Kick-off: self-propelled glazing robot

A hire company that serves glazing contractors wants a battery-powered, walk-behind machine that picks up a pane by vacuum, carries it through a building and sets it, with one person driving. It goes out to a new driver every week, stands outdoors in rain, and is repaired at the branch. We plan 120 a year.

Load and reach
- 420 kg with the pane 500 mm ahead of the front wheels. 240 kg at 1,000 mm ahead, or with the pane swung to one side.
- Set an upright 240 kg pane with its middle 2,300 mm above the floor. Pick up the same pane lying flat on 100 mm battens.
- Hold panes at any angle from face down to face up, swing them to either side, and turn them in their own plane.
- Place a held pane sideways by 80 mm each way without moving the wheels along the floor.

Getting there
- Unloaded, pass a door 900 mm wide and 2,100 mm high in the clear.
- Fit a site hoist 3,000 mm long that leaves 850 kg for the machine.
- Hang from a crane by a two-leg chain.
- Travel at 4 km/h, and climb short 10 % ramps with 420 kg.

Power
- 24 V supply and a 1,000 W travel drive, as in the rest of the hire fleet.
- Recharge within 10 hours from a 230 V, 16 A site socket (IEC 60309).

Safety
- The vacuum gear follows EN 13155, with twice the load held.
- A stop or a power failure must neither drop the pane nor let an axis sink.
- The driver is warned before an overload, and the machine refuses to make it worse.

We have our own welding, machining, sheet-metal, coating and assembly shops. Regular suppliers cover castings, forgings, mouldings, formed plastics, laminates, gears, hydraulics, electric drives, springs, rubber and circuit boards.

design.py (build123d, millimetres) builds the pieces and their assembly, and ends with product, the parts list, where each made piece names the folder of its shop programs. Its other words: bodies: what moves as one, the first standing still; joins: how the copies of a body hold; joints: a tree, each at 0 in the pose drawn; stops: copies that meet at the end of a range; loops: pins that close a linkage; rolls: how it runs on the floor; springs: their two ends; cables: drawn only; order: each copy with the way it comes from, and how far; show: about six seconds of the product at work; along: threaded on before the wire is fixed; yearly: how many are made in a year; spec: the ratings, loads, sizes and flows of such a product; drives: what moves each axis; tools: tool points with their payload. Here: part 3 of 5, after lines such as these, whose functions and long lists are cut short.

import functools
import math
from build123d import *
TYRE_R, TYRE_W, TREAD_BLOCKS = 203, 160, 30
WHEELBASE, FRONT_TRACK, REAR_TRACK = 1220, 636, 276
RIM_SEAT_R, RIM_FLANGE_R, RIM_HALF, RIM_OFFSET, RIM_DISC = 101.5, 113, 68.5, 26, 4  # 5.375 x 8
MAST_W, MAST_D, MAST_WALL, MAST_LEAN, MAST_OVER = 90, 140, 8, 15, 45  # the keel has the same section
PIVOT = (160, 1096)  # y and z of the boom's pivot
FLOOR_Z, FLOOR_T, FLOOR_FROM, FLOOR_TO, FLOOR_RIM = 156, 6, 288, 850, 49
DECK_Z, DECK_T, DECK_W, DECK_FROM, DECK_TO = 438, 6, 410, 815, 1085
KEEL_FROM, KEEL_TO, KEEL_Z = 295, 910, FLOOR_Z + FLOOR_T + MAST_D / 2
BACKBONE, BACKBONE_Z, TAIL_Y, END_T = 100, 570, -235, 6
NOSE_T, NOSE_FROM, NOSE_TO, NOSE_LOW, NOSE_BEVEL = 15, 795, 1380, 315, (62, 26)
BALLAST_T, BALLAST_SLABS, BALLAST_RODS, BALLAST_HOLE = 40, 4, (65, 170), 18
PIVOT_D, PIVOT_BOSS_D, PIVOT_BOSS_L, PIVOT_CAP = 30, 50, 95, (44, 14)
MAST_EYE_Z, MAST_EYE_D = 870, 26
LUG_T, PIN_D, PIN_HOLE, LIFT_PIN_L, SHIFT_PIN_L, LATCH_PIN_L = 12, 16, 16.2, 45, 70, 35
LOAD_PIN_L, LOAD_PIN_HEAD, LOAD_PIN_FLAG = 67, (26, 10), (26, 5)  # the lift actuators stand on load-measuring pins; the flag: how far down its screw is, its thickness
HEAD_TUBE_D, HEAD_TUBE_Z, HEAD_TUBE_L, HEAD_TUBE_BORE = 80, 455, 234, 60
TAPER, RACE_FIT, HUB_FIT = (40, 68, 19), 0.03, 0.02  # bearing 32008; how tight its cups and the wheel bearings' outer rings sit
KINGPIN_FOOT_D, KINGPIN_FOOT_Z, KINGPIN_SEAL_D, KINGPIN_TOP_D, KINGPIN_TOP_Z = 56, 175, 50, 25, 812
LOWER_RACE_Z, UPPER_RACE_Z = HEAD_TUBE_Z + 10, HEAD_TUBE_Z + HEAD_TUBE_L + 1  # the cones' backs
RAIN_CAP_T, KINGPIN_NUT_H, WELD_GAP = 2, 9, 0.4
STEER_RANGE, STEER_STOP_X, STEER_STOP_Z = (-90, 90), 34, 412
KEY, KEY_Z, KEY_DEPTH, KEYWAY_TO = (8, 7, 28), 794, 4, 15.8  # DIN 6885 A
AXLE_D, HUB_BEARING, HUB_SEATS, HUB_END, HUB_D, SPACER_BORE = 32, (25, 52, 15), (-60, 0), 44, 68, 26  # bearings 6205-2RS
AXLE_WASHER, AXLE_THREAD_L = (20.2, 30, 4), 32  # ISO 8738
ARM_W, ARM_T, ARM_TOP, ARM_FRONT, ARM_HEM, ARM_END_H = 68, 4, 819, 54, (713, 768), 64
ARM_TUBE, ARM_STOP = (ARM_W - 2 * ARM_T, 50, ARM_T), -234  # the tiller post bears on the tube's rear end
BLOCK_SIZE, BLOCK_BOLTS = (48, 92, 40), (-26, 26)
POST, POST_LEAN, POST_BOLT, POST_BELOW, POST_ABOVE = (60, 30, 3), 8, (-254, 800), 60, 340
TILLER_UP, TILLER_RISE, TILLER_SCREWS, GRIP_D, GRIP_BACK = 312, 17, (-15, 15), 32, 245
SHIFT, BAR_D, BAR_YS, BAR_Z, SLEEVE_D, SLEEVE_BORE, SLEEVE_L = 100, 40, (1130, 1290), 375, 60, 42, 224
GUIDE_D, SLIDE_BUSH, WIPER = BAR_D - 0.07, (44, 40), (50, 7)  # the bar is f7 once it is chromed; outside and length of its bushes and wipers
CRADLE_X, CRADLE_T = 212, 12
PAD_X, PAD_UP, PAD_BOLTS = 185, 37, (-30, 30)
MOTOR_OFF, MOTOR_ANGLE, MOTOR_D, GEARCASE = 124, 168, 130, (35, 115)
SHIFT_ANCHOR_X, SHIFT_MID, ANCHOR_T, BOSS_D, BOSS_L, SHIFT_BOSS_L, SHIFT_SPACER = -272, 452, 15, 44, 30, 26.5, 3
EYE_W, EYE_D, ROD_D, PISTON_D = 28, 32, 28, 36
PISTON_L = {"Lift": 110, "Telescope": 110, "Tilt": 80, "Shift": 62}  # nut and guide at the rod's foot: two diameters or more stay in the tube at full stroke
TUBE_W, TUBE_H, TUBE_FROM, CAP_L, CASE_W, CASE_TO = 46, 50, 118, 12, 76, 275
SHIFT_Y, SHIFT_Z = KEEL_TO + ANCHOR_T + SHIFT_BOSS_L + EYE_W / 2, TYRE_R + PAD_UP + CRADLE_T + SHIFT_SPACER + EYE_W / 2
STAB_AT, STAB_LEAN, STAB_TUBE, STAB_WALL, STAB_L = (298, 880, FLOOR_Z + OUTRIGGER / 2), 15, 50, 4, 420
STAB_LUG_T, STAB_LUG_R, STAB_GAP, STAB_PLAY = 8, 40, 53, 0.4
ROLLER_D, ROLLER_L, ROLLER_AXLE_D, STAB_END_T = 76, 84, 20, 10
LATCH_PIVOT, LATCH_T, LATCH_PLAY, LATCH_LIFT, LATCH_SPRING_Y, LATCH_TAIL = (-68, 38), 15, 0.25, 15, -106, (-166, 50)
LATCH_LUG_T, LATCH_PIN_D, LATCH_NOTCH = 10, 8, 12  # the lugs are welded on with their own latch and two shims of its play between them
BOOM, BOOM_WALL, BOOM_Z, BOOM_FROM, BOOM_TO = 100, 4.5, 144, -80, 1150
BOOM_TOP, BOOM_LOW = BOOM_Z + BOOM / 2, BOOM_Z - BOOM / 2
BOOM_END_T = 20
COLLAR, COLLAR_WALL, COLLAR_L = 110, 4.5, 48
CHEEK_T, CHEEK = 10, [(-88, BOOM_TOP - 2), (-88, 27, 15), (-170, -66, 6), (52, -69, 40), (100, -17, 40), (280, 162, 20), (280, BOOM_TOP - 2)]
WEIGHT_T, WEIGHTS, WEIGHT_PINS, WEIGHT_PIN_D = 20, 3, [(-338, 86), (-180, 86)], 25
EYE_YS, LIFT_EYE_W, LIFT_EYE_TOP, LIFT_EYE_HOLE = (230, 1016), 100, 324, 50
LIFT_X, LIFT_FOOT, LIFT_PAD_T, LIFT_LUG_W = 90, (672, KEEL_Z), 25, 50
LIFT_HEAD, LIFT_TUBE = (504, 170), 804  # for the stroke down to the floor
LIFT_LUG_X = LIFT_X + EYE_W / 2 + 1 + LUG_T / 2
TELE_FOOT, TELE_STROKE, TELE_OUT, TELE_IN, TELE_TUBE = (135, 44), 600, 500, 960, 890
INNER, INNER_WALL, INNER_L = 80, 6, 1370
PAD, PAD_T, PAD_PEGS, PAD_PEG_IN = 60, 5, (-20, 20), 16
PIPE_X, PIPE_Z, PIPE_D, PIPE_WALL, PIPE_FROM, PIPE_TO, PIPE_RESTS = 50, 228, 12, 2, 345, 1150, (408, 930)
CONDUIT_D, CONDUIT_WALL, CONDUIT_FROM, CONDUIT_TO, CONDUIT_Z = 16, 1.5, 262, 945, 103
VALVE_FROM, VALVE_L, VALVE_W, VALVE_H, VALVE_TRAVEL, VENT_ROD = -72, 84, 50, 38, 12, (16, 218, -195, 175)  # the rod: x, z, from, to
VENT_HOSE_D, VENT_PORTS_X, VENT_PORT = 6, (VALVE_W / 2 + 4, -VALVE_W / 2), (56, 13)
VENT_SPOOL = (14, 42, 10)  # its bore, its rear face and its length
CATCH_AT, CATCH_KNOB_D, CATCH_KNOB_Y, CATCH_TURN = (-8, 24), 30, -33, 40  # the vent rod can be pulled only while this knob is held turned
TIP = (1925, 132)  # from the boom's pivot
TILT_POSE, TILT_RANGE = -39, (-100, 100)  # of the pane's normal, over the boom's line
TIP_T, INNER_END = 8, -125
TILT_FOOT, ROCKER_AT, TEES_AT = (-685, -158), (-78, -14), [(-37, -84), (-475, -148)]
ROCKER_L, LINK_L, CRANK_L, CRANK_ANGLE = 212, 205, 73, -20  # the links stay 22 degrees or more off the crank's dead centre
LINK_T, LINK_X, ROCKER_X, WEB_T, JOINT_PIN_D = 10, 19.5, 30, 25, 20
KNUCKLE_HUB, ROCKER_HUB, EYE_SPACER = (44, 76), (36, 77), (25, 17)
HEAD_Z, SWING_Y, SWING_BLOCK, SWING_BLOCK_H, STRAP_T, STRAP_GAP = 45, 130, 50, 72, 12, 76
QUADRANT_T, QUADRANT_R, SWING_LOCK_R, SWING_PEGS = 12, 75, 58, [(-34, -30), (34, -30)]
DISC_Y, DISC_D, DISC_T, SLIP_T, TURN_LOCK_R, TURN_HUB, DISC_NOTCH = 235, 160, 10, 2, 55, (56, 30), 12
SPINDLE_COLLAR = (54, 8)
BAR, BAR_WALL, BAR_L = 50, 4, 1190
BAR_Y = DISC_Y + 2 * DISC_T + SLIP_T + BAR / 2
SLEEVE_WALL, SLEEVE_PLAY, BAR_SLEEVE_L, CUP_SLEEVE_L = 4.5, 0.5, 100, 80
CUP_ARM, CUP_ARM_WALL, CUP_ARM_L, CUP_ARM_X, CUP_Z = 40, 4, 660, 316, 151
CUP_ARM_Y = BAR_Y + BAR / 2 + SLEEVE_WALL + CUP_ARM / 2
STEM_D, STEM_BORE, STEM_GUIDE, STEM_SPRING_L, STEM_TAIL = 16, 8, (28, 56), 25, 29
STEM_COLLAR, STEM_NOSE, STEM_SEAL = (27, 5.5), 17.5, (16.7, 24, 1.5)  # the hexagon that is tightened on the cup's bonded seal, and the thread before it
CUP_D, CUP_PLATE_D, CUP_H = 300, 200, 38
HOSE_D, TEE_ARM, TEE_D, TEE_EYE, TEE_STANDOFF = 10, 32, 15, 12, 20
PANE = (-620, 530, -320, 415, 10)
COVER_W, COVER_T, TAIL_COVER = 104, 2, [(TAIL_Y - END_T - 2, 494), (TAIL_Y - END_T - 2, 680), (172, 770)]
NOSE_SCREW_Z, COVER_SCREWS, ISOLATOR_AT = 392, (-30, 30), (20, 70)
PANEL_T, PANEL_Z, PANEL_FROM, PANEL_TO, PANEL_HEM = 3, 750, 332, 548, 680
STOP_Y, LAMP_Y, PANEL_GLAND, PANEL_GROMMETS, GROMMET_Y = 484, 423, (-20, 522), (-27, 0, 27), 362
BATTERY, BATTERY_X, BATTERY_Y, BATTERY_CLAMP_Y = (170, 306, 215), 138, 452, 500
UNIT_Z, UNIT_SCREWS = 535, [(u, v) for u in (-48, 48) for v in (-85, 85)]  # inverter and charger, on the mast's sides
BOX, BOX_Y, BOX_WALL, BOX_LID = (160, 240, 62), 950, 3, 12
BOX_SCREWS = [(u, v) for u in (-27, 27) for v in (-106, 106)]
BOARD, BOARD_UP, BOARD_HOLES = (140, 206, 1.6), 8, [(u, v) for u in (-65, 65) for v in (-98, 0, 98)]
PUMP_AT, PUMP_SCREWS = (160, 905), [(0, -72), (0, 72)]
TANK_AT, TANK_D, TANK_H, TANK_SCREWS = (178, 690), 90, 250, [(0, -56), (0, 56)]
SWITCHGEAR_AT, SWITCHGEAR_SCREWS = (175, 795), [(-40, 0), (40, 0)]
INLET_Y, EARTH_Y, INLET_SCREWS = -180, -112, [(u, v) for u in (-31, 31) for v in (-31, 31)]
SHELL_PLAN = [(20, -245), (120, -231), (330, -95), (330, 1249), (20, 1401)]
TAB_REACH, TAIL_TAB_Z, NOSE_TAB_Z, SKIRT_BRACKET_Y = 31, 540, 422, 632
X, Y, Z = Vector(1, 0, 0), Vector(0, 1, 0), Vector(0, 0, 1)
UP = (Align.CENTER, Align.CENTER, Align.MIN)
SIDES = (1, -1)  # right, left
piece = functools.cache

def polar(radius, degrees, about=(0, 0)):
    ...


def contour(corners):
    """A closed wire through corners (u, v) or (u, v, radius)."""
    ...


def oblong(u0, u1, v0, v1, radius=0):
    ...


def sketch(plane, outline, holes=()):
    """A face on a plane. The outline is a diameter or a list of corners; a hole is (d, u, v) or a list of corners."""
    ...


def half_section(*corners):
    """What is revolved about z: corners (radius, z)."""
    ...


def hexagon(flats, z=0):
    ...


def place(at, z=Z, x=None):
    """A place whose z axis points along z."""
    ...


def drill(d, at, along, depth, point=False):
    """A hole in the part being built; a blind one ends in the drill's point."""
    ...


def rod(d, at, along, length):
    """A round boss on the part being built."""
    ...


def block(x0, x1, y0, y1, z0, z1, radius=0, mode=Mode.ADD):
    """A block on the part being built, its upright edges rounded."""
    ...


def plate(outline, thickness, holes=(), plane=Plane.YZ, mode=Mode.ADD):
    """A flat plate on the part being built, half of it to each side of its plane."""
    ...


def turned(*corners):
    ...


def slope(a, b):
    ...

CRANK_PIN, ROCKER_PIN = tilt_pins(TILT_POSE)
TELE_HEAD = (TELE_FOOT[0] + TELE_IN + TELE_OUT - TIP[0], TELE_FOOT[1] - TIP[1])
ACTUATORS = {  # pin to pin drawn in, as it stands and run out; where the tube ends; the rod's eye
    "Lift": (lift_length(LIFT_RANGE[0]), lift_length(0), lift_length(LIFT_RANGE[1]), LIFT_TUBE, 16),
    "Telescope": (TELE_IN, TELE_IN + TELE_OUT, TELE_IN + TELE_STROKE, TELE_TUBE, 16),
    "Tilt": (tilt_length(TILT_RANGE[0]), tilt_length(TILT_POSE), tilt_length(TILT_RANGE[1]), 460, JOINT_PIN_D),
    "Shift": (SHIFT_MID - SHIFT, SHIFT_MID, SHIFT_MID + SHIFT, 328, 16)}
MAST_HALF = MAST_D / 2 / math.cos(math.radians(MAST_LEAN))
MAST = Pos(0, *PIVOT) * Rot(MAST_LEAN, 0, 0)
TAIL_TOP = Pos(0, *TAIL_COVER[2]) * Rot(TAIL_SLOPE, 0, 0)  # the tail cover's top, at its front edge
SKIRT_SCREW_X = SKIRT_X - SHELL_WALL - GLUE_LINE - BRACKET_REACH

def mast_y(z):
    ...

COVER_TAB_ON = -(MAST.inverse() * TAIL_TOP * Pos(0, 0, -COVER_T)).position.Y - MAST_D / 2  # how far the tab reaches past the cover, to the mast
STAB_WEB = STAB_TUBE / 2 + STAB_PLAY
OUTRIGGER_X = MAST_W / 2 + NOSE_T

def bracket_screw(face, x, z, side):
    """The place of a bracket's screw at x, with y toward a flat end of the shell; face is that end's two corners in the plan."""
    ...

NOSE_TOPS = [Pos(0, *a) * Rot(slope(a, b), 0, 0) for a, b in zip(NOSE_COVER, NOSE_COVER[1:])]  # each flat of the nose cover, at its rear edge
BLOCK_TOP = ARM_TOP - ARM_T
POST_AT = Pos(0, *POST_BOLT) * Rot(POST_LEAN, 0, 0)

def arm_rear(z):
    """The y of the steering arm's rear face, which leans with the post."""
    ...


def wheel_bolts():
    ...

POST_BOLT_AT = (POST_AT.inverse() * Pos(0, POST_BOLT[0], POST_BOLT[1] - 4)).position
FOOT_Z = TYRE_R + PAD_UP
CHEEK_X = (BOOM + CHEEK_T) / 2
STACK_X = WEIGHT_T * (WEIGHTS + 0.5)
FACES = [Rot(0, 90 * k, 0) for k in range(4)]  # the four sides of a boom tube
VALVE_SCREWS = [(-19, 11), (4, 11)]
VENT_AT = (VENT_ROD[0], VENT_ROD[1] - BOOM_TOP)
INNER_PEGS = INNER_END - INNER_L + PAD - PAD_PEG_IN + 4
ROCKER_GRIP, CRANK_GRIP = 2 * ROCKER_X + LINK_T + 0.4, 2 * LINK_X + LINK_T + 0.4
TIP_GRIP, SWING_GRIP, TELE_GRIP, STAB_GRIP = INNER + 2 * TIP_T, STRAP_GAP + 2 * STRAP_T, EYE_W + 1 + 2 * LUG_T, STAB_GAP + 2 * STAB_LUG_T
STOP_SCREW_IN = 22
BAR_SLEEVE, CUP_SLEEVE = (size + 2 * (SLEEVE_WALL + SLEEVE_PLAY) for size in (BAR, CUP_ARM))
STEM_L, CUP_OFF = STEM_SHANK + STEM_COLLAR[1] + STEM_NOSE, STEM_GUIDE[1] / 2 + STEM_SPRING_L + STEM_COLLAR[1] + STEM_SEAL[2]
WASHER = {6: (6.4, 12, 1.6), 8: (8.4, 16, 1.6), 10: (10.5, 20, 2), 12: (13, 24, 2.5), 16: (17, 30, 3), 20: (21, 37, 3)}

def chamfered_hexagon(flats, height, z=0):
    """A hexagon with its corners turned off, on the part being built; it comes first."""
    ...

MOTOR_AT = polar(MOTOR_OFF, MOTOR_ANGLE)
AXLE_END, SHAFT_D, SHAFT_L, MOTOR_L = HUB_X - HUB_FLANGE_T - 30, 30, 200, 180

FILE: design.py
@piece
def actuator_rod(kind):
    """Its eye is at the origin."""
    _, _, longest, end, eye = ACTUATORS[kind]
    nut, r = end - CAP_L - 0.05 - longest, max(ROD_D / 2, eye / 2 + 8)
    with BuildPart() as piston:
        turned((0, -22), (ROD_D / 2, -22), (ROD_D / 2, nut), (PISTON_D / 2 - 0.05, nut), (PISTON_D / 2 - 0.05, nut - PISTON_L[kind]), (0, nut - PISTON_L[kind]))
        plate([(-r, r, r), (-r, -8), (-5, -22), (5, -22), (r, -8), (r, r, r)], EYE_W, [(eye + 0.1, 0, 0)])
    return piston.part


# ---------------------------------------------------------------- tiller head: the origin is on the post's rear face, and it reaches along -y
def tiller_section(y, half_width, low, high, radius):
    return sketch(Plane.XZ.offset(-y), oblong(-half_width, half_width, low, high, radius))


def tiller_rise(back):
    return back * math.tan(math.radians(TILLER_RISE))


GRIP_Z = tiller_rise(GRIP_BACK) + 4
TILLER_BACK, THROTTLE_X = 268, (56, 78)
HORN = Pos(92, -138, tiller_rise(138) + 17.5) * Rot(-TILLER_RISE, 0, 0)


@piece
def make_tiller_head():
    rows = [(0, 30, 24, 10), (50, 34, 27, 12), (110, 46, 36, 18), (170, 54, 43, 20), (TILLER_BACK, 54, 43, 18)]
    with BuildPart() as head:
        loft([tiller_section(-back, w, tiller_rise(back) - h, tiller_rise(back) + h, r) for back, w, h, r in rows], ruled=True)
        for side in SIDES:
            corners = [(side * 20, -GRIP_BACK), (side * 196, -GRIP_BACK, 62), (side * 186, -112, 44), (side * 20, -96)]
            plane = Plane(Pos(0, -GRIP_BACK, GRIP_Z) * Rot(-TILLER_RISE - 2, 0, 0) * Pos(0, GRIP_BACK, 0))
            path = plane * Wire([e for e in contour(corners).edges() if abs(e.center().X) > 21])
            start = min((path @ 0, path @ 1), key=lambda p: p.Y)
            sweep(sketch(Plane.YZ.shift_origin((0, start.Y, start.Z)).offset(start.X), GRIP_D), path)
            extrude(sketch(Plane(Pos(side * HORN.position.X, *tuple(HORN.position)[1:]) * Rot(-TILLER_RISE, 0, 0)), oblong(-52, 34, -24, 22, 14)), amount=-30)
        for x in TILLER_SCREWS:
            drill(8, (x, 0, 0), -Y, 18)
    return head.part


@piece
def make_belly_switch():
    z = tiller_rise(TILLER_BACK)
    with BuildPart() as pad:
        loft([tiller_section(-TILLER_BACK - back, w, z + tiller_rise(back) - h, z + tiller_rise(back) + h, r) for back, w, h, r in ((0, 46, 44, 14), (22, 44, 43, 16), (36, 34, 34, 18))], ruled=True)
        for up in (-14, 14):
            drill(12, (-46, -TILLER_BACK - 40, z + tiller_rise(36) + up), X, 92)  # finger grooves
    return pad.part


@piece
def make_throttle():
    with BuildPart() as wing:
        plate([(-22, -26, 10), (-6, -42, 6), (14, -40, 6), (22, -12, 10), (22, 14, 10), (10, 40, 6), (-16, 42, 6), (-30, 22, 6), (-21, 0, 14)], THROTTLE_X[1] - THROTTLE_X[0], [(GRIP_D, 0, 0)])
    return wing.part


@piece
def make_horn_button():
    with BuildPart() as button:
        block(-14, 14, -9, 9, 0, 4, 5)
    return button.part


# ---------------------------------------------------------------- vacuum
@piece
def make_cup_plate():
    r = CUP_PLATE_D / 2
    with BuildPart() as cup:
        turned((STEM_D / 2, 0), (20, 0, 2), (20, 11), (r, 13, 2), (r, 21), (4, 21), (4, 17), (STEM_D / 2, 17))
        for k in range(4):
            drill(5 if k % 2 else 9, (*polar(r - 18, 20 + 90 * k), 11), Z, 5)
    return cup.part


@piece
def make_cup_seal():
    r, rim = CUP_PLATE_D / 2, CUP_D / 2
    with BuildPart() as seal:
        turned((r, 15), (r + 24, 16, 10), (rim - 14, 30, 20), (rim, CUP_H - 2), (rim, CUP_H), (rim - 20, CUP_H), (r + 8, 29), (12, 29), (12, 21), (r, 21))
    return seal.part


@piece
def make_hose_fitting():
    with BuildPart() as fitting:
        chamfered_hexagon(15, 8)
        turned((0, -8), (5, -8), (5, 0), (7, 0), (7, 22, 1), (0, 22))
        drill(6, (0, 0, -8), Z, 30)
        drill(10.2, (0, 0, 6), Z, 16)
    return fitting.part


@piece
def make_hose_tee():
    with BuildPart() as tee:
        extrude(sketch(Plane.XY, oblong(-4.5, 4.5, -4.5, TEE_EYE, 4), [(4.3, 0, 0)]), amount=TEE_D)
        rod(TEE_D - 0.4, (-TEE_ARM, TEE_EYE, TEE_D / 2), X, 2 * TEE_ARM)
        rod(TEE_D - 1, (0, TEE_EYE, TEE_D / 2), Y, TEE_ARM)
        drill(HOSE_D, (-TEE_ARM, TEE_EYE, TEE_D / 2), X, 2 * TEE_ARM)
        drill(HOSE_D, (0, TEE_EYE, TEE_D / 2), Y, TEE_ARM)
    return tee.part


@piece
def make_gauge_tee():
    """On the pipe's rear end, along -z; the hose leaves toward +x."""
    with BuildPart() as tee:
        chamfered_hexagon(22, 14, 4)
        block(-12, 12, -12, 12, -44, -6, 3)
        rod(18, (0, 0, -70), Z, 76)
        extrude(hexagon(22, -70), amount=14)
        rod(19, (0, 0, -20), (1, 0, -0.9), 56)
        drill(PIPE_D, (0, 0, 18), -Z, 18)
        drill(8, (0, 0, 0), -Z, 70)
        drill(8, (0, 0, -20), (1, 0, -0.9), 56)
        drill(VENT_HOSE_D + 0.2, (-12, 0, -20), X, 12)
        drill(13.16, (0, 0, -70), Z, 14)
    return tee.part


@piece
def make_gauge():
    with BuildPart() as gauge:
        extrude(hexagon(14), amount=8)
        turned((0, -11), (6.58, -11), (6.58, 0), (6, 0), (6, 8), (24.5, 8, 3), (24.5, 35.5, 1), (22, 35.5), (22, 31), (0, 31))
    return gauge.part


@piece
def make_gauge_dial():
    with BuildPart() as dial:
        Cylinder(22, 1, align=UP)
        rod(2, (0, 0, 1), Z, 1)
        with PolarLocations(18, 11, -45, 297):
            with Locations((0, 0, 1)):
                Box(4.5, 0.8, 0.6, mode=Mode.SUBTRACT)
    return dial.part


@piece
def make_gauge_pointer():
    with BuildPart() as pointer:
        extrude(sketch(Plane.XY, [(-6, -2.2), (18, -0.4), (18, 0.4), (-6, 2.2)], [(2, 0, 0)]), amount=1)
    return pointer.part


@piece
def make_hose_coupling():
    with BuildPart() as coupling:
        chamfered_hexagon(19, 14, -16)
        turned((0, -2), (8, -2), (8, 14), (12, 14, 1), (12, 46, 1), (7.5, 46), (7.5, 78), (0, 78))
        drill(PIPE_D, (0, 0, -16), Z, 16)
        drill(8, (0, 0, 0), Z, 78)
        drill(10.2, (0, 0, 60), Z, 18)
    return coupling.part


@piece
def make_vent_valve():
    bore, face, length = VENT_SPOOL
    with BuildPart() as valve:
        extrude(sketch(Plane.XZ, oblong(*VENT_PORTS_X[::-1], 2, VALVE_H, 6), [(8.1, *VENT_AT)]), amount=-VALVE_L)
        rod(7, (VENT_AT[0], VALVE_L / 2 + 10, VALVE_H), Z, 3)
        drill(bore, (VENT_AT[0], face - VALVE_TRAVEL, VENT_AT[1]), Y, VALVE_TRAVEL + length + 0.1)
        drill(8.1, (CATCH_AT[0], 0, CATCH_AT[1]), Y, face)
        block(CATCH_AT[0] - 5, VENT_AT[0] - 3, face - 6.6, face - 0.4, 7, CATCH_AT[1] + 5, mode=Mode.SUBTRACT)  # the catch's finger swings here
        for side, x in zip(SIDES, VENT_PORTS_X):
            drill(VENT_HOSE_D + 0.2, (x, *VENT_PORT), -side * X, 12)
        for x, z in VALVE_SCREWS:
            drill(6, (x, 0, z), Y, 12)
            drill(6, (x, VALVE_L, z), -Y, 12)
    return valve.part


@piece
def make_vent_rod():
    bore, face, length = VENT_SPOOL
    with BuildPart() as stem:
        rod(8, (0, VENT_ROD[2], 0), Y, VENT_ROD[3] - VENT_ROD[2])
        rod(bore - 0.1, (0, VALVE_FROM + face + 0.05, 0), Y, length)
        rod(14, (0, VENT_ROD[3] - 8, 0), Y, 8)
    return stem.part


@piece
def make_vent_catch():  # its finger stands behind the spool until the knob is turned
    finger = VENT_SPOOL[1] - 6.5
    with BuildPart() as catch:
        rod(8, (0, CATCH_KNOB_Y, 0), Y, finger + 6 - CATCH_KNOB_Y)
        block(0, VENT_AT[0] - CATCH_AT[0] - 4.5, finger, finger + 6, -3, 3)
    return catch.part


@piece
def ball_knob(d):
    with BuildPart() as knob:
        Sphere(d / 2)
        drill(8, (0, 0, 0), Y, d / 2)
    return knob.part


def feet(holes, thickness, d=6.6):
    for u, v in holes:
        drill(d, (u, v, 0), Z, thickness)


@piece
def make_vacuum_pump():
    with BuildPart() as pump:
        block(-30, 30, -82, 82, 0, 4, 8)
        rod(54, (0, -60, 31), Y, 70)
        block(-30, 30, 10, 60, 4, 62, 6)
        block(-27, 27, 8, 62, 62, 76, 12)
        rod(9, (0, 10, 69), -Y, 16)
        rod(26, (0, 35, 76), Z, 14)  # water trap
        feet(PUMP_SCREWS, 4)
    return pump.part


@piece
def make_vacuum_tank():
    r = TANK_D / 2
    with BuildPart() as tank:
        block(-20, 20, -66, 66, 0, 4, 8)
        turned((0, 4), (r, 4, 20), (r, TANK_H, 20), (12, TANK_H), (12, TANK_H + 12), (0, TANK_H + 12))
        revolve(half_section((0, 6), (r - 2, 6, 18), (r - 2, TANK_H - 2, 18), (4, TANK_H - 2), (4, TANK_H), (6.58, TANK_H), (6.58, TANK_H + 12), (0, TANK_H + 12)), Axis.Z, mode=Mode.SUBTRACT)
        feet(TANK_SCREWS, 4)
    return tank.part


@piece
def make_vacuum_valve():
    with BuildPart() as valve:
        block(-16, 16, -32, 32, 0, 34, 3)
        rod(13.16, (0, 0, 0), -Z, 10)
        block(-14, 14, -30, 0, 34, 66, 4)  # coil
        rod(24, (0, 17, 34), Z, 30)  # vacuum switch
        for side in SIDES:
            rod(12, (0, side * 32, 16), side * Y, 14)
        drill(8, (0, 0, -10), Z, 26)
        drill(8, (0, -46, 16), Y, 92)
    return valve.part


@piece
def make_pane():
    x0, x1, z0, z1, thickness = PANE
    with BuildPart() as pane:
        block(x0, x1, 0, thickness, z0, z1)
    return pane.part


# ---------------------------------------------------------------- electrics
BATTERY_POLES = (-125, 125)


@piece
def make_battery():
    w, l, h = BATTERY
    with BuildPart() as battery:
        block(1.5 - w / 2, w / 2 - 1.5, 1.5 - l / 2, l / 2 - 1.5, 0, h - 25, 6)
        block(-w / 2, w / 2, -l / 2, l / 2, h - 25, h, 7)
        for y in BATTERY_POLES:
            rod(20, (45, y, h), Z, 6)
            rod(8, (45, y, h), Z, 20)
    return battery.part


INVERTER_STUDS = [-44, -22, 0, 22, 44]


@piece
def make_traction_inverter():
    with BuildPart() as inverter:
        block(-60, 60, -96, 96, 0, 8, 8)
        block(-58, 58, -72, 72, 8, 52, 8)
        for u in INVERTER_STUDS:
            rod(12, (u, -52, 52), Z, 12)
        block(-30, 30, 35, 60, 52, 66, 3)  # signal plug
        feet(UNIT_SCREWS, 8)
    return inverter.part


@piece
def make_charger():
    with BuildPart() as charger:
        block(-60, 60, -96, 96, 0, 8, 8)
        block(-58, 58, -72, 72, 8, 66, 6)
        with GridLocations(14, 1, 7, 1), Locations((0, 0, 66)):
            Box(8, 150, 24, mode=Mode.SUBTRACT)
        feet(UNIT_SCREWS, 8)
    return charger.part


@piece
def make_contactor():
    with BuildPart() as contactor:
        block(-50, 50, -20, 20, 0, 4, 5)
        block(-26, 26, -22, 22, 4, 78, 5)
        for side in SIDES:
            rod(8, (side * 14, 0, 78), Z, 18)
        feet(SWITCHGEAR_SCREWS, 4)
    return contactor.part


@piece
def make_fuse_holder():
    with BuildPart() as holder:
        block(-50, 50, -20, 20, 0, 4, 5)
        block(-30, 30, -20, 20, 4, 34, 4)
        for side in SIDES:
            rod(8, (side * 18, 0, 34), Z, 14)
        feet(SWITCHGEAR_SCREWS, 4)
    return holder.part


BOX_FLOOR, GLAND_UP = 7, 44
BOX_GLANDS = [place((x, -BOX[1] / 2, GLAND_UP), -Y) for x in (-56.25, -33.75, -11.25, 11.25, 33.75, 56.25)] + [place((s * BOX[0] / 2, y, GLAND_UP), s * X) for s in SIDES for y in (58, 86)] + [place((-45, BOX[1] / 2, GLAND_UP), Y)]
BOX_CORNERS = [(u * (BOX[0] / 2 - 8), v * (BOX[1] / 2 - 8)) for u in SIDES for v in SIDES]


@piece
def make_control_box():
    w, l, h = BOX[0] / 2, BOX[1] / 2, BOX[2]
    with BuildPart() as box:
        block(-w, w, -l, l, 0, h, 8)
        block(BOX_WALL - w, w - BOX_WALL, BOX_WALL - l, l - BOX_WALL, BOX_WALL, h, 5, Mode.SUBTRACT)
        for u, v in BOX_CORNERS:
            rod(13, (u, v, 0), Z, h)
            drill(5, (u, v, h), -Z, 14)
        for u, v in BOARD_HOLES:
            rod(9, (u, v, 0), Z, BOX_FLOOR)
            drill(3, (u, v, BOX_FLOOR), -Z, 6)
        for at in BOX_GLANDS:
            drill(16, at.position, -at.z_axis.direction, BOX_WALL)
        feet(BOX_SCREWS, BOX_WALL, 5.5)
    return box.part


@piece
def make_control_box_lid():
    w, l = BOX[0] / 2, BOX[1] / 2
    with BuildPart() as lid:
        block(-w, w, -l, l, 0, BOX_LID, 8)
        block(BOX_WALL - w, w - BOX_WALL, BOX_WALL - l, l - BOX_WALL, 0, BOX_LID - BOX_WALL, 5, Mode.SUBTRACT)
        for u, v in BOX_CORNERS:
            rod(13, (u, v, 0), Z, BOX_LID)
        feet(BOX_CORNERS, BOX_LID, 5.5)
    return lid.part


@piece
def make_control_board():
    w, l, thickness = BOARD
    with BuildPart() as board:
        extrude(sketch(Plane.XY, oblong(-w / 2, w / 2, -l / 2, l / 2), [(3.2, u, v) for u, v in BOARD_HOLES]), amount=thickness)
    return board.part


@piece
def panel_body(collar, collar_h, depth, half):
    """The body of a 22 mm control: a collar on the panel, the thread through it, the contacts behind."""
    with BuildPart() as body:
        turned((0, collar_h), (collar / 2, collar_h, 1.5), (collar / 2, 0), (11, 0), (11, -depth), (0, -depth))
        block(-half, half, -half, half, -depth - 16, -depth, 2)
    return body.part


@piece
def make_stop_mushroom():
    with BuildPart() as head:
        turned((0, 0), (10, 0), (10, 9), (20, 15, 1), (20, 25, 4), (0, 28))
    return head.part


@piece
def make_lamp_lens():
    with BuildPart() as lens:
        turned((0, 0), (14, 0), (14, 9, 4), (0, 11))
    return lens.part


@piece
def make_isolator_key():
    with BuildPart() as key:
        rod(14, (0, 0, 0), Z, 22)
        plate([(-16, 18, 3), (18, 18, 3), (26, 44, 4), (-16, 44, 4)], 8, plane=Plane.XZ)
    return key.part


@piece
def make_charging_inlet():  # IEC 60309, 16 A; its flange faces +z
    mouth = Vector(0, -0.72, -0.69)
    with BuildPart() as inlet:
        block(-38, 38, -38, 38, -5, 0, 6)
        loft([sketch(Plane.XY.offset(-5), 44), sketch(Plane(place((0, -8, -42), -mouth)), 50)])
        rod(50, (0, -8, -42), mouth, 62)
        drill(44, Vector(0, -8, -42) + mouth.normalized() * 24, mouth, 40)
        with Locations(place(Vector(0, -8, -42) + mouth.normalized() * 24, mouth)), PolarLocations(9, 3, 90):
            Cylinder(2.7, 32, align=UP)
        for u, v in INLET_SCREWS:
            drill(6.6, (u, v, 0), -Z, 5)
    return inlet.part


EARTH_PALM = 1.7


@piece
def make_earth_terminal():
    with BuildPart() as lug:
        extrude(sketch(Plane.XY, [(-5, -5, 5), (5, -5), (11, -2.5), (11, 2.5), (5, 5), (-5, 5, 5)], [(6.4, 0, 0)]), amount=EARTH_PALM)
        rod(5.5, (9, 0, 2.85), X, 9)
        drill(3.8, (18, 0, 2.85), -X, 8)
    return lug.part


@piece
def make_pendant():
    with BuildPart() as pendant:
        block(-32, 32, -90, 90, 0, 44, 12)
        fillet(pendant.edges().group_by(Axis.Z)[-1], 5)
        with Locations((0, -10, 44)), GridLocations(28, 28, 2, 5):
            Cylinder(9, 3, align=UP)
        rod(28, (0, 68, 44), Z, 8)
        rod(16, (-32, -45, 22), -X, 14)
        drill(40, (0, 20, 0), Z, 8)
    return pendant.part


# ---------------------------------------------------------------- where each copy stands
def both(make):
    """The places on the right, then those on the left."""
    return [at for side in SIDES for at in (make(side) if isinstance(make(side), list) else [make(side)])]


def outward(x, y, z, frame=Pos()):
    """A pair of places on faces that look right and left."""
    return both(lambda s: frame * place((s * x, y, z), s * X))


def aimed(start, end, x=0):
    """A place at start (y, z) whose y axis points to end."""
    return Pos(x, *start) * Rot(slope(start, end), 0, 0)


def lifted(places, z):
    return [at * Pos(0, 0, z) for at in places]


FLIP, TO_Y, TO_X = Rot(180, 0, 0), Rot(-90, 0, 0), Rot(0, 90, 0)
BOOM_AT = Pos(0, *PIVOT)
TUBE_AT = BOOM_AT * Pos(0, 0, BOOM_Z)
TIP_AT = BOOM_AT * Pos(0, *TIP)
INNER_AT = TIP_AT * Pos(0, 0, BOOM_Z - TIP[1])
HEAD = TIP_AT * Rot(TILT_POSE, 0, 0)
SWING_AT, TURN_AT = HEAD * Pos(0, SWING_Y, HEAD_Z), HEAD * Pos(0, 0, HEAD_Z)
ROCKER = TIP_AT * aimed(ROCKER_AT, ROCKER_PIN)
LINK = TIP_AT * aimed(CRANK_PIN, ROCKER_PIN)
AXLE_AT = Pos(0, WHEELBASE, TYRE_R)
FRONT_WHEELS = both(lambda s: place((s * FRONT_TRACK / 2, WHEELBASE, TYRE_R), s * X, -Z))
REAR_WHEELS = both(lambda s: place((s * REAR_TRACK / 2, 0, TYRE_R), s * X, -Z))
STABS = both(lambda s: Pos(s * STAB_AT[0], *STAB_AT[1:]) * Rot(0, s * STAB_LEAN, 0))
HANDED = [at * Rot(0, 90 - 90 * s, 0) for at, s in zip(STABS, SIDES)]  # the left copies are the right ones turned over
ROLLER_AXLES = [at * place((0, -STAB_L, 0), -Y) for at in STABS]
LATCH_PINS = [at * Pos(0, *LATCH_PIVOT) * Rot(0, 90 * s, 0) for at, s in zip(STABS, SIDES)]
LATCH_OUT = LATCH_T / 2 + LATCH_PLAY + LATCH_LUG_T
TILLER = POST_AT * Pos(0, -POST[1] / 2, TILLER_UP)
LIFT_TOP = (PIVOT[0] + LIFT_HEAD[0], PIVOT[1] + LIFT_HEAD[1])
CASES = {"Lift": both(lambda s: aimed(LIFT_FOOT, LIFT_TOP, s * LIFT_X) * TO_Y), "Telescope": [BOOM_AT * Pos(0, *TELE_FOOT) * TO_Y],
         "Tilt": [TIP_AT * aimed(TILT_FOOT, ROCKER_PIN) * TO_Y], "Shift": [place((SHIFT_ANCHOR_X, SHIFT_Y, SHIFT_Z), X, -Y)]}
SHIFT_PINS = [place((SHIFT_ANCHOR_X, KEEL_TO, SHIFT_Z), Y), Pos(SHIFT_ANCHOR_X + SHIFT_MID, SHIFT_Y, FOOT_Z - SHIFT_BOSS_L)]  # where each shoulder ends
MOTOR = AXLE_AT * place((GEARCASE[0], *MOTOR_AT), -X, -Y)
RACES = [Pos(0, 0, LOWER_RACE_Z + TAPER[2]) * FLIP, Pos(0, 0, UPPER_RACE_Z - TAPER[2])]
HUB_BEARINGS = [at * Pos(0, 0, z) for at in REAR_WHEELS for z in HUB_SEATS]
TEES = both(lambda s: BOOM_AT * place((s * PIPE_X, PIPE_FROM, PIPE_Z), Y, s * X))
GAUGES = [BOOM_AT * place((s * PIPE_X, PIPE_FROM - 70, PIPE_Z), -Y) for s in SIDES]
VENT = BOOM_AT * Pos(VENT_ROD[0], 0, VENT_ROD[1])
SWING_PLUNGER, TURN_PLUNGER = SWING_AT * Pos(0, SWING_LOCK_R, STRAP_GAP / 2 + STRAP_T), TURN_AT * place((-TURN_LOCK_R, DISC_Y, 0), -Y)
CATCH = BOOM_AT * Pos(CATCH_AT[0], VALVE_FROM, BOOM_TOP + CATCH_AT[1])
LOAD_PINS = both(lambda s: place((s * (LIFT_LUG_X + LUG_T / 2), *LIFT_FOOT), s * X, s * Y))
BAR_SLEEVES = both(lambda s: TURN_AT * Pos(s * CUP_ARM_X, BAR_Y - SLEEVE_PLAY, 0))
CUP_ARMS = both(lambda s: TURN_AT * Pos(s * CUP_ARM_X, CUP_ARM_Y, 0))
HOLDERS = [arm * Pos(-s * SLEEVE_PLAY, 0, v * CUP_Z) * Rot(0, 90 - 90 * s, 0) for arm, s in zip(CUP_ARMS, SIDES) for v in SIDES]  # right upper, right lower, left upper, left lower
GUIDES = [at * Pos((CUP_SLEEVE + STEM_GUIDE[0]) / 2, 0, 0) * TO_Y for at in HOLDERS]
CUPS = lifted(GUIDES, CUP_OFF)
STEM_ENDS = [at * Pos(0, 0, -STEM_GUIDE[1] / 2 - STEM_TAIL) * FLIP for at in GUIDES]
PANE_Y = CUP_ARM_Y + CUP_OFF + CUP_H
CLAMPS = [at * place((0, -BAR_SLEEVE / 2, 0), -Y, -Z) for at in BAR_SLEEVES] + [at * place((-CUP_SLEEVE / 2, 0, 0), -X, Z if k < 2 else -Z) for k, at in enumerate(HOLDERS)]

FLOOR_TOP, DECK_TOP = FLOOR_Z + FLOOR_T, DECK_Z + DECK_T
BOX_AT = Pos(0, BOX_Y, DECK_TOP)
EARTH = place((0, EARTH_Y, BACKBONE_Z - BACKBONE / 2), -Z, -X)
CONTROLS = [Pos(0, STOP_Y, PANEL_Z), Pos(0, LAMP_Y, PANEL_Z), NOSE_TOPS[1] * Pos(*ISOLATOR_AT)]
LINCH_PINS = [BOOM_AT * place((s * (STACK_X + 5), *p), s * X, Z) for p in WEIGHT_PINS for s in SIDES]
SHELL_SCREWS = both(lambda s: [bracket_screw(SHELL_PLAN[:2], BACKBONE / 2 + TAB_REACH, TAIL_TAB_Z, s), bracket_screw(SHELL_PLAN[3:], OUTRIGGER_X + TAB_REACH, NOSE_TAB_Z, s),
                               Pos(s * SKIRT_SCREW_X, SKIRT_BRACKET_Y, FLOOR_TOP) * Rot(0, 0, -90 * s)])  # tail, nose, skirt
TIP_OUT = INNER / 2 + TIP_T
TEE_FEET = [TIP_AT * place((TIP_OUT, *TEES_AT[0]), X, (0, 1, 0.9)), TIP_AT * place((-TIP_OUT, *TEES_AT[1]), -X, Y)]
LONG_BOLTS, HEAD_BOLTS = (ROCKER_AT, TELE_HEAD), ((0, 0), TILT_FOOT)
PIVOT_ENDS = [*(TIP_AT * place((TIP_OUT, *p), X) for p in HEAD_BOLTS), SWING_AT * FLIP * Pos(0, 0, SWING_GRIP / 2)]
TELE_LUG_X = (TELE_GRIP - LUG_T) / 2
BALLAST_X = BACKBONE / 2 + BALLAST_SLABS * BALLAST_T

AT = {
    # frame
    "Floor": [Pos(0, 0, FLOOR_Z)],
    "Keel": [Pos(0, KEEL_FROM, KEEL_Z)],
    "Mast": [MAST],
    "Pivot boss": [BOOM_AT * TO_X],
    "Mast eye": [Pos(0, mast_y(MAST_EYE_Z) - MAST_HALF, MAST_EYE_Z) * Rot(MAST_LEAN, 0, 0)],
    "Backbone": [Pos(0, 0, BACKBONE_Z)],
    "Tail plate": [Pos(0, TAIL_Y - END_T / 2, BACKBONE_Z)],
    "Cover tab": [TAIL_TOP * Pos(0, COVER_TAB_ON, -COVER_T - END_T / 2)],
    "Head tube": [Pos(0, 0, HEAD_TUBE_Z)],
    "Steering stop": both(lambda s: Pos(s * STEER_STOP_X, 0, BACKBONE_Z - BACKBONE / 2)),
    "Nose plate": both(lambda s: Pos(s * (MAST_W + NOSE_T) / 2, 0, 0)),
    "Front plate": [Pos(0, NOSE_TO + END_T / 2, NOSE_SCREW_Z)],
    "Deck": [Pos(0, 0, DECK_Z + DECK_T / 2)],
    "Slide sleeve": [Pos(0, y, BAR_Z) * TO_X for y in BAR_YS],
    "Outrigger": both(lambda s: Pos(s * OUTRIGGER_X, *STAB_AT[1:]) * Rot(0, 0, 90 - 90 * s)),
    "Hinge web": [at * Pos(-STAB_WEB - STAB_LUG_T / 2, 0, 0) for at in HANDED],
    "Hinge lug": [at * Pos(0, 0, s * v * (STAB_GAP + STAB_LUG_T) / 2) for at, s in zip(HANDED, SIDES) for v in SIDES],
    "Actuator boss": outward((MAST_W + BOSS_L) / 2, *LIFT_FOOT),
    "Lift foot lug": both(lambda s: Pos(s * LIFT_LUG_X, *LIFT_FOOT)),
    "Shift anchor": [Pos(SHIFT_ANCHOR_X, KEEL_TO + ANCHOR_T / 2, SHIFT_Z)],
    "Shift boss": [SHIFT_PINS[0] * Pos(0, 0, ANCHOR_T + SHIFT_BOSS_L / 2), SHIFT_PINS[1] * Pos(0, 0, SHIFT_BOSS_L / 2)],
    "Shell tab": [Pos(at.position - Z * FLOOR_T / 2) * Rot(0, 0, 180 * (at.position.X < 0)) for k, at in enumerate(SHELL_SCREWS) if k % 3 < 2],
    "Pivot bush": outward(PIVOT_BOSS_L / 2, *PIVOT) + [TURN_AT * place((0, DISC_Y + DISC_T, 0), Y)],
    "Slide bush": [at for y in BAR_YS for at in outward(SLEEVE_L / 2 - WIPER[1] - SLIDE_BUSH[1], y, BAR_Z)],
    "Slide wiper": [at for y in BAR_YS for at in outward(SLEEVE_L / 2 - WIPER[1], y, BAR_Z)],
    "Ballast slab": [Pos(s * (BACKBONE / 2 + (k + 0.5) * BALLAST_T), 0, 0) for k in range(BALLAST_SLABS - 1) for s in SIDES],
    "Outer ballast slab": both(lambda s: Pos(s * (BALLAST_X - BALLAST_T / 2), 0, 0)),
    "Ballast rod": [place((BALLAST_X + 25, y, BACKBONE_Z), X) for y in BALLAST_RODS],
    "Ballast washer": [at for y in BALLAST_RODS for at in outward(BALLAST_X, y, BACKBONE_Z)],
    "Ballast nut": [at for y in BALLAST_RODS for at in outward(BALLAST_X + 3, y, BACKBONE_Z)],
    # steering and rear wheels
    "Kingpin": [Pos()],
    "Rear axle": [Pos(0, 0, TYRE_R) * TO_X],
    "Steering stop pin": [place((0, -KINGPIN_FOOT_D / 2, STEER_STOP_Z), -Y, Z)],
    "Kingpin bearing cup": RACES,
    "Kingpin bearing cone": RACES,
    "Kingpin seal": [Pos(0, 0, HEAD_TUBE_Z + 1)],
    "Rain cap": [Pos(0, 0, UPPER_RACE_Z)],
    "Kingpin nut": [Pos(0, 0, UPPER_RACE_Z + RAIN_CAP_T + KINGPIN_NUT_H * k) for k in range(2)],
    "Steering key": [place((KINGPIN_TOP_D / 2 - KEY_DEPTH, 0, KEY_Z), X, Z)],
    "Steering block": [Pos(0, 0, BLOCK_TOP)],
    "Steering set screw": [place((KINGPIN_TOP_D / 2 - KEY_DEPTH + KEY[1] + 20, 0, KEY_Z), X), place((-KINGPIN_TOP_D / 2 - 20, 0, KEY_Z), -X)],
    "Steering arm": [Pos(0, 0, ARM_TOP - ARM_TUBE[1] / 2)],
    "Arm side plate": both(lambda s: Pos(s * (ARM_W - ARM_T) / 2, 0, 0)),
    "Arm end plate": [Pos(0, arm_rear(ARM_HEM[0] + 1), ARM_HEM[0] + 1) * Rot(POST_LEAN, 0, 0) * Pos(0, ARM_T / 2, 0)],
    "Arm washer": [Pos(0, y, ARM_TOP) for y in BLOCK_BOLTS],
    "Arm bolt, thread lock": [Pos(0, y, ARM_TOP + 2) for y in BLOCK_BOLTS],
    "Tiller post": [POST_AT],
    "Post cap": [POST_AT * Pos(0, 0, POST_ABOVE + 1.5)],
    "Post bolt": [POST_AT * place(POST_BOLT_AT - X * ARM_W / 2, -X)],
    "Post washer": [POST_AT * place(POST_BOLT_AT + X * ARM_W / 2, X)],
    "Post nut": [POST_AT * place(POST_BOLT_AT + X * (ARM_W / 2 + 2), X)],
    "Tiller head": [TILLER],
    "Belly switch": [TILLER],
    "Throttle": both(lambda s: TILLER * Pos(s * sum(THROTTLE_X) / 2, -GRIP_BACK, GRIP_Z)),
    "Horn button": both(lambda s: TILLER * Pos((s - 1) * HORN.position.X, 0, 0) * HORN),
    "Tiller screw, thread lock": [POST_AT * place((x, POST[2] - POST[1] / 2, TILLER_UP), Y) for x in TILLER_SCREWS],
    "Rear hub": REAR_WHEELS,
    "Hub bearing outer ring": HUB_BEARINGS,
    "Hub bearing inner ring": HUB_BEARINGS,
    "Hub spacer": lifted(REAR_WHEELS, HUB_SEATS[0] + HUB_BEARING[2]),
    "Axle washer": lifted(REAR_WHEELS, HUB_SEATS[1] + HUB_BEARING[2]),
    "Axle nut": lifted(REAR_WHEELS, HUB_SEATS[1] + HUB_BEARING[2] + AXLE_WASHER[2]),
    "Hub cap": lifted(REAR_WHEELS, HUB_END),
    "Tyre": FRONT_WHEELS + REAR_WHEELS,
    "Rim": FRONT_WHEELS + REAR_WHEELS,
    "Wheel bolt, thread lock": [at * Pos(u, v, RIM_OFFSET + RIM_DISC) for at in FRONT_WHEELS + REAR_WHEELS for u, v in wheel_bolts()],
    # front axle
    "Guide bar": [Pos(0, y, BAR_Z) * TO_X for y in BAR_YS],
    "Cradle plate": both(lambda s: Pos(s * (CRADLE_X + CRADLE_T / 2), 0, 0)),
    "Cradle arm": [Pos(0, WHEELBASE, FOOT_Z + CRADLE_T / 2)],
    "Cradle foot": [Pos(0, WHEELBASE, FOOT_Z + CRADLE_T / 2) * Rot(0, 0, 180)],
    "Cradle bolt, thread lock": [at for y in BAR_YS for at in outward(CRADLE_X + CRADLE_T, y, BAR_Z)],
    "Transaxle case": [AXLE_AT],
    "Drive motor": [MOTOR],
    "Drive brake": [MOTOR * Pos(0, 0, MOTOR_L)],
    "Half shaft": FRONT_WHEELS,
    "Axle bolt, thread lock": [Pos(s * PAD_X, WHEELBASE + y, FOOT_Z + CRADLE_T) for s in SIDES for y in PAD_BOLTS],
    "Shift anchor bolt": lifted(SHIFT_PINS[:1], SHIFT_PIN_L),
    "Shift rod bolt": lifted(SHIFT_PINS[1:], SHIFT_PIN_L),
    "Shift spacer": lifted(SHIFT_PINS[1:], SHIFT_BOSS_L + CRADLE_T),
    "Shift washer": [at * FLIP for at in SHIFT_PINS],
    "Shift nut": [at * FLIP * Pos(0, 0, WASHER[12][2]) for at in SHIFT_PINS],
    # stabilisers
    "Stabiliser knuckle": HANDED,
    "Stabiliser arm": STABS,
    "Stabiliser end": [at * Pos(0, -STAB_L - STAB_END_T / 2, 0) for at in STABS],
    "Stabiliser bush": [at * place((0, 0, v * STAB_TUBE / 2), v * Z) for at in STABS for v in SIDES],
    "Stabiliser bolt": lifted(STABS, STAB_GRIP / 2),
    "Stabiliser washer": [at * FLIP * Pos(0, 0, STAB_GRIP / 2) for at in STABS],
    "Stabiliser nut": [at * FLIP * Pos(0, 0, STAB_GRIP / 2 + WASHER[12][2]) for at in STABS],
    "Roller axle": ROLLER_AXLES,
    "Roller sleeve": lifted(ROLLER_AXLES, STAB_END_T + 6),
    "Roller core": lifted(ROLLER_AXLES, STAB_END_T + 6),
    "Roller": lifted(ROLLER_AXLES, STAB_END_T + 6),
    "Roller washer": lifted(ROLLER_AXLES, STAB_END_T + 6 + ROLLER_L),
    "Roller screw, thread lock": lifted(ROLLER_AXLES, STAB_END_T + 8 + ROLLER_L),
    "Latch lug": [at * Pos(v * (LATCH_OUT - LATCH_LUG_T / 2), *LATCH_PIVOT) for at in STABS for v in SIDES],
    "Latch": STABS,
    "Latch bolt": lifted(LATCH_PINS, LATCH_OUT),
    "Latch washer": [at * FLIP * Pos(0, 0, LATCH_OUT) for at in LATCH_PINS],
    "Latch nut": [at * FLIP * Pos(0, 0, LATCH_OUT + WASHER[6][2]) for at in LATCH_PINS],
    "Latch spring": [at * Pos(0, LATCH_SPRING_Y, STAB_TUBE / 2) for at in STABS],
    "Spring seat screw": [at * Pos(0, LATCH_SPRING_Y, z) * way_up for at in STABS for z, way_up in ((STAB_TUBE / 2, Pos()), (LATCH_TAIL[1], FLIP))],
    # outer boom
    "Outer boom": [TUBE_AT],
    "Boom collar": [TUBE_AT * Pos(0, BOOM_TO, BOOM / 2 + COLLAR_WALL - COLLAR / 2)],  # tacked as it rests on the tube
    "Right cheek": [BOOM_AT * Pos(CHEEK_X, 0, 0)],
    "Left cheek": [BOOM_AT * Pos(-CHEEK_X, 0, 0)],
    "Boom end plate": [TUBE_AT * Pos(0, BOOM_FROM - BOOM_END_T / 2, 0)],
    "Weight carrier": [BOOM_AT],
    "Tail weight": [BOOM_AT * Pos(s * (k + 1) * WEIGHT_T, 0, 0) for k in range(WEIGHTS) for s in SIDES],
    "Weight pin": [BOOM_AT * place((0, *p), X, Z) for p in WEIGHT_PINS],
    "Linch pin": LINCH_PINS,
    "Linch pin ring": [at * Pos(17, 0, 0) * Rot(0, 8, 0) for at in LINCH_PINS],
    "Lifting eye": [BOOM_AT * Pos(0, y, BOOM_TOP) for y in EYE_YS],
    "Lift pad": both(lambda s: Pos(s * (BOOM + LIFT_PAD_T) / 2, *LIFT_TOP)),
    "Lift lug": both(lambda s: Pos(s * LIFT_LUG_X, *LIFT_TOP)),
    "Lift bridge": [BOOM_AT * Pos(0, LIFT_HEAD[0], BOOM_TOP + LUG_T / 2)],
    "Telescope lug": both(lambda s: BOOM_AT * Pos(s * TELE_LUG_X, *TELE_FOOT)),
    "Pipe rest": [BOOM_AT * Pos(0, y, BOOM_TOP) for y in PIPE_RESTS],
    "Vacuum pipe": TEES,
    "Conduit": [BOOM_AT * place(((BOOM + CONDUIT_D) / 2, CONDUIT_FROM, CONDUIT_Z), Y)],
    "Conduit clip": [BOOM_AT * Pos((BOOM + CONDUIT_D) / 2, CONDUIT_TO - END_T, CONDUIT_Z)],
    "Valve lug": [BOOM_AT * Pos(0, y, BOOM_TOP) for y in (VALVE_FROM - END_T / 2, VALVE_FROM + VALVE_L + END_T / 2)],
    "Pivot pin": [BOOM_AT * TO_X],
    "Pivot cap": outward(CHEEK_X + CHEEK_T / 2, *PIVOT),
    "Pivot screw, thread lock": outward(CHEEK_X + CHEEK_T / 2 + 7, *PIVOT),
    "Lift bolt": outward(BOOM / 2 + LIFT_PAD_T + LIFT_PIN_L, *LIFT_TOP),
    "Load pin": LOAD_PINS,
    "Load pin screw, thread lock": [at * Pos(0, -LOAD_PIN_FLAG[0], LOAD_PIN_FLAG[1]) for at in LOAD_PINS],
    "Telescope bolt": [BOOM_AT * place((-TELE_GRIP / 2, *TELE_FOOT), -X)],
    "Telescope washer": [BOOM_AT * place((TELE_GRIP / 2, *TELE_FOOT), X)],
    "Telescope nut": [BOOM_AT * place((TELE_GRIP / 2 + WASHER[12][2], *TELE_FOOT), X)],
    "Slide pad": [TUBE_AT * face * Pos(0, BOOM_TO - PAD_PEG_IN, BOOM / 2 - BOOM_WALL - PAD_T / 2) for face in FACES] + [INNER_AT * face * Pos(0, INNER_PEGS, (INNER + PAD_T) / 2) for face in FACES],
    "Pad screw, thread lock": [TUBE_AT * face * Pos(x, BOOM_TO - PAD_PEG_IN, BOOM / 2) for face in FACES for x in PAD_PEGS],
    "Pad pin": [INNER_AT * face * Pos(x, INNER_PEGS, INNER / 2 - INNER_WALL) for face in FACES for x in PAD_PEGS],
    "Gauge tee": TEES,
    "Vacuum gauge": GAUGES,
    "Gauge dial": lifted(GAUGES, 31),
    "Gauge pointer": [at * Pos(0, 0, 32) * Rot(0, 0, 125) for at in GAUGES],
    "Hose coupling": lifted(TEES, PIPE_TO - PIPE_FROM),
    "Vent valve": [BOOM_AT * Pos(0, VALVE_FROM, BOOM_TOP)],
    "Vent rod": [VENT],
    "Vent knob": [VENT * Pos(0, VENT_ROD[2], 0)],
    "Vent catch": [CATCH],
    "Catch knob": [CATCH * Pos(0, CATCH_KNOB_Y, 0)],
    "Valve screw": [BOOM_AT * place((x, y, BOOM_TOP + z), way) for y, way in ((VALVE_FROM - END_T, -Y), (VALVE_FROM + VALVE_L + END_T, Y)) for x, z in VALVE_SCREWS],
    # actuators
    **{f"{kind} actuator housing": places for kind, places in CASES.items()},
    **{f"{kind} actuator tube": places for kind, places in CASES.items()},
    **{f"{kind} actuator cap": lifted(places, ACTUATORS[kind][3] - CAP_L) for kind, places in CASES.items()},
    **{f"{kind} actuator rod": [at * Rot(0, 0, 90 * (kind == "Shift")) for at in lifted(places, ACTUATORS[kind][1])] for kind, places in CASES.items()},
    # inner boom and tilt linkage
    "Inner boom": [INNER_AT],
    "Tip plate": both(lambda s: TIP_AT * Pos(s * (INNER + TIP_T) / 2, 0, 0)),
    "Eye spacer": outward(EYE_W / 2 + 0.3, *TELE_HEAD, TIP_AT),
    "Tip bolt": [TIP_AT * place((-TIP_OUT, *p), -X) for p in LONG_BOLTS],
    "Tip washer": [TIP_AT * place((TIP_OUT, *p), X) for p in LONG_BOLTS],
    "Tip nut": [TIP_AT * place((TIP_OUT + WASHER[12][2], *p), X) for p in LONG_BOLTS],
    "Tee standoff": TEE_FEET,
    "Hose tee": lifted(TEE_FEET, TEE_STANDOFF),
    "Tee screw, thread lock": lifted(TEE_FEET, TEE_STANDOFF + TEE_D),
    "Rocker hub": [ROCKER * TO_X],
    "Rocker": both(lambda s: ROCKER * Pos(s * ROCKER_X, 0, 0)),
    "Rocker bush": outward(ROCKER_HUB[1] / 2, 0, 0, ROCKER),
    "Rocker pin": [ROCKER * Pos(0, ROCKER_L, 0) * TO_X],
    "Tilt link": both(lambda s: LINK * Pos(s * LINK_X, 0, 0)),
    "Link bush": [LINK * Pos(s * LINK_X - LINK_T / 2, y, 0) * TO_X for s in SIDES for y in (0, LINK_L)],
    "Crank pin": [LINK * TO_X],
    "Circlip": outward(ROCKER_GRIP / 2 + 0.05, ROCKER_L, 0, ROCKER) + outward(CRANK_GRIP / 2 + 0.05, 0, 0, LINK),
    "Knuckle hub": [HEAD * TO_X],
    "Knuckle web": [HEAD],
    "Link shim": outward(WEB_T / 2, 0, 0, LINK),
    "Swing block": [SWING_AT],
    "Quadrant": [SWING_AT * Pos(0, 0, (SWING_BLOCK_H - QUADRANT_T) / 2)],
    "Swing stop screw, thread lock": [SWING_AT * Pos(*p, SWING_BLOCK_H / 2) for p in SWING_PEGS],
    "Knuckle bush": outward(KNUCKLE_HUB[1] / 2, 0, 0, HEAD) + [SWING_AT * place((0, 0, v * SWING_BLOCK_H / 2), v * Z) for v in SIDES],
    "Head bolt": [TIP_AT * place((-TIP_OUT, *p), -X) for p in HEAD_BOLTS],
    "Swing bolt": [SWING_AT * Pos(0, 0, SWING_GRIP / 2)],
    "Head washer": PIVOT_ENDS,
    "Head nut": lifted(PIVOT_ENDS, WASHER[16][2]),
    # fork and cup frame
    "Upper strap": [SWING_AT * Pos(0, 0, (STRAP_GAP + STRAP_T) / 2)],
    "Lower strap": [SWING_AT * Pos(0, 0, -(STRAP_GAP + STRAP_T) / 2)],
    "Fork disc": [TURN_AT * Pos(0, DISC_Y + DISC_T / 2, 0)],
    "Fork hub": [TURN_AT * Pos(0, DISC_Y + DISC_T - TURN_HUB[1] / 2, 0) * TO_Y],
    "Slip disc": [TURN_AT * Pos(0, DISC_Y + DISC_T + SLIP_T / 2, 0)],
    "Swing plunger body": [SWING_PLUNGER],
    "Swing plunger pin": [SWING_PLUNGER],
    "Plunger body": [TURN_PLUNGER],
    "Plunger pin": [TURN_PLUNGER],
    "Index disc": [TURN_AT * Pos(0, DISC_Y + 1.5 * DISC_T + SLIP_T, 0)],
    "Spindle": [TURN_AT * place((0, DISC_Y + 2 * DISC_T + SLIP_T - 3, 0), -Y)],
    "Thrust collar": [TURN_AT * place((0, DISC_Y + DISC_T - TURN_HUB[1] - 0.1, 0), -Y)],
    "Spindle nut": [TURN_AT * place((0, DISC_Y + DISC_T - TURN_HUB[1] - 0.1 - SPINDLE_COLLAR[1], 0), -Y)],
    "Main bar": [TURN_AT * Pos(0, BAR_Y, 0)],
    "Bar plug": outward(BAR_L / 2, BAR_Y, 0, TURN_AT),
    "Bar sleeve": BAR_SLEEVES,
    "Cup arm": [at * Rot(0, 90 - 90 * s, 0) for at, s in zip(CUP_ARMS, SIDES)],
    "Arm plug": [at * place((0, 0, v * CUP_ARM_L / 2), v * Z) for at in CUP_ARMS for v in SIDES],
    "Stop screw, thread lock": both(lambda s: TURN_AT * place((s * (BAR_L / 2 - STOP_SCREW_IN), BAR_Y - BAR / 2, 0), -Y)) + [at * place((0, -CUP_ARM / 2, v * (CUP_ARM_L / 2 - STOP_SCREW_IN)), -Y) for at in CUP_ARMS for v in SIDES],
    "Cup sleeve": HOLDERS,
    "Stem guide": GUIDES,
    "Weld nut": CLAMPS,
    "Clamping lever": lifted(CLAMPS, 20 - SLEEVE_WALL - 2 * SLEEVE_PLAY),
    "Cup stem": [at * FLIP for at in STEM_ENDS],
    "Cup spring": lifted(GUIDES, STEM_GUIDE[1] / 2),
    "Stem washer": [at * FLIP * Pos(0, 0, STEM_GUIDE[1] / 2) for at in GUIDES],
    "Stem nut": [at * FLIP * Pos(0, 0, STEM_GUIDE[1] / 2 + 3) for at in GUIDES],
    "Hose fitting": STEM_ENDS,
    "Cup seal ring": lifted(CUPS, -STEM_SEAL[2]),
    "Cup seal lip": lifted(CUPS, -STEM_SEAL[2]),
    "Cup plate": CUPS,
    "Suction cup": CUPS,
    "Pane": [HEAD * Pos(0, PANE_Y, 0)],
    # electrics and vacuum
    "Battery": both(lambda s: Pos(s * BATTERY_X, BATTERY_Y, FLOOR_TOP) * Rot(0, 0, 90 - 90 * s)),
    "Battery frame": both(lambda s: Pos(s * BATTERY_X, BATTERY_Y, FLOOR_TOP + 4)),
    "Battery clamp": [Pos(0, BATTERY_CLAMP_Y, FLOOR_TOP + BATTERY[2] + 4)],
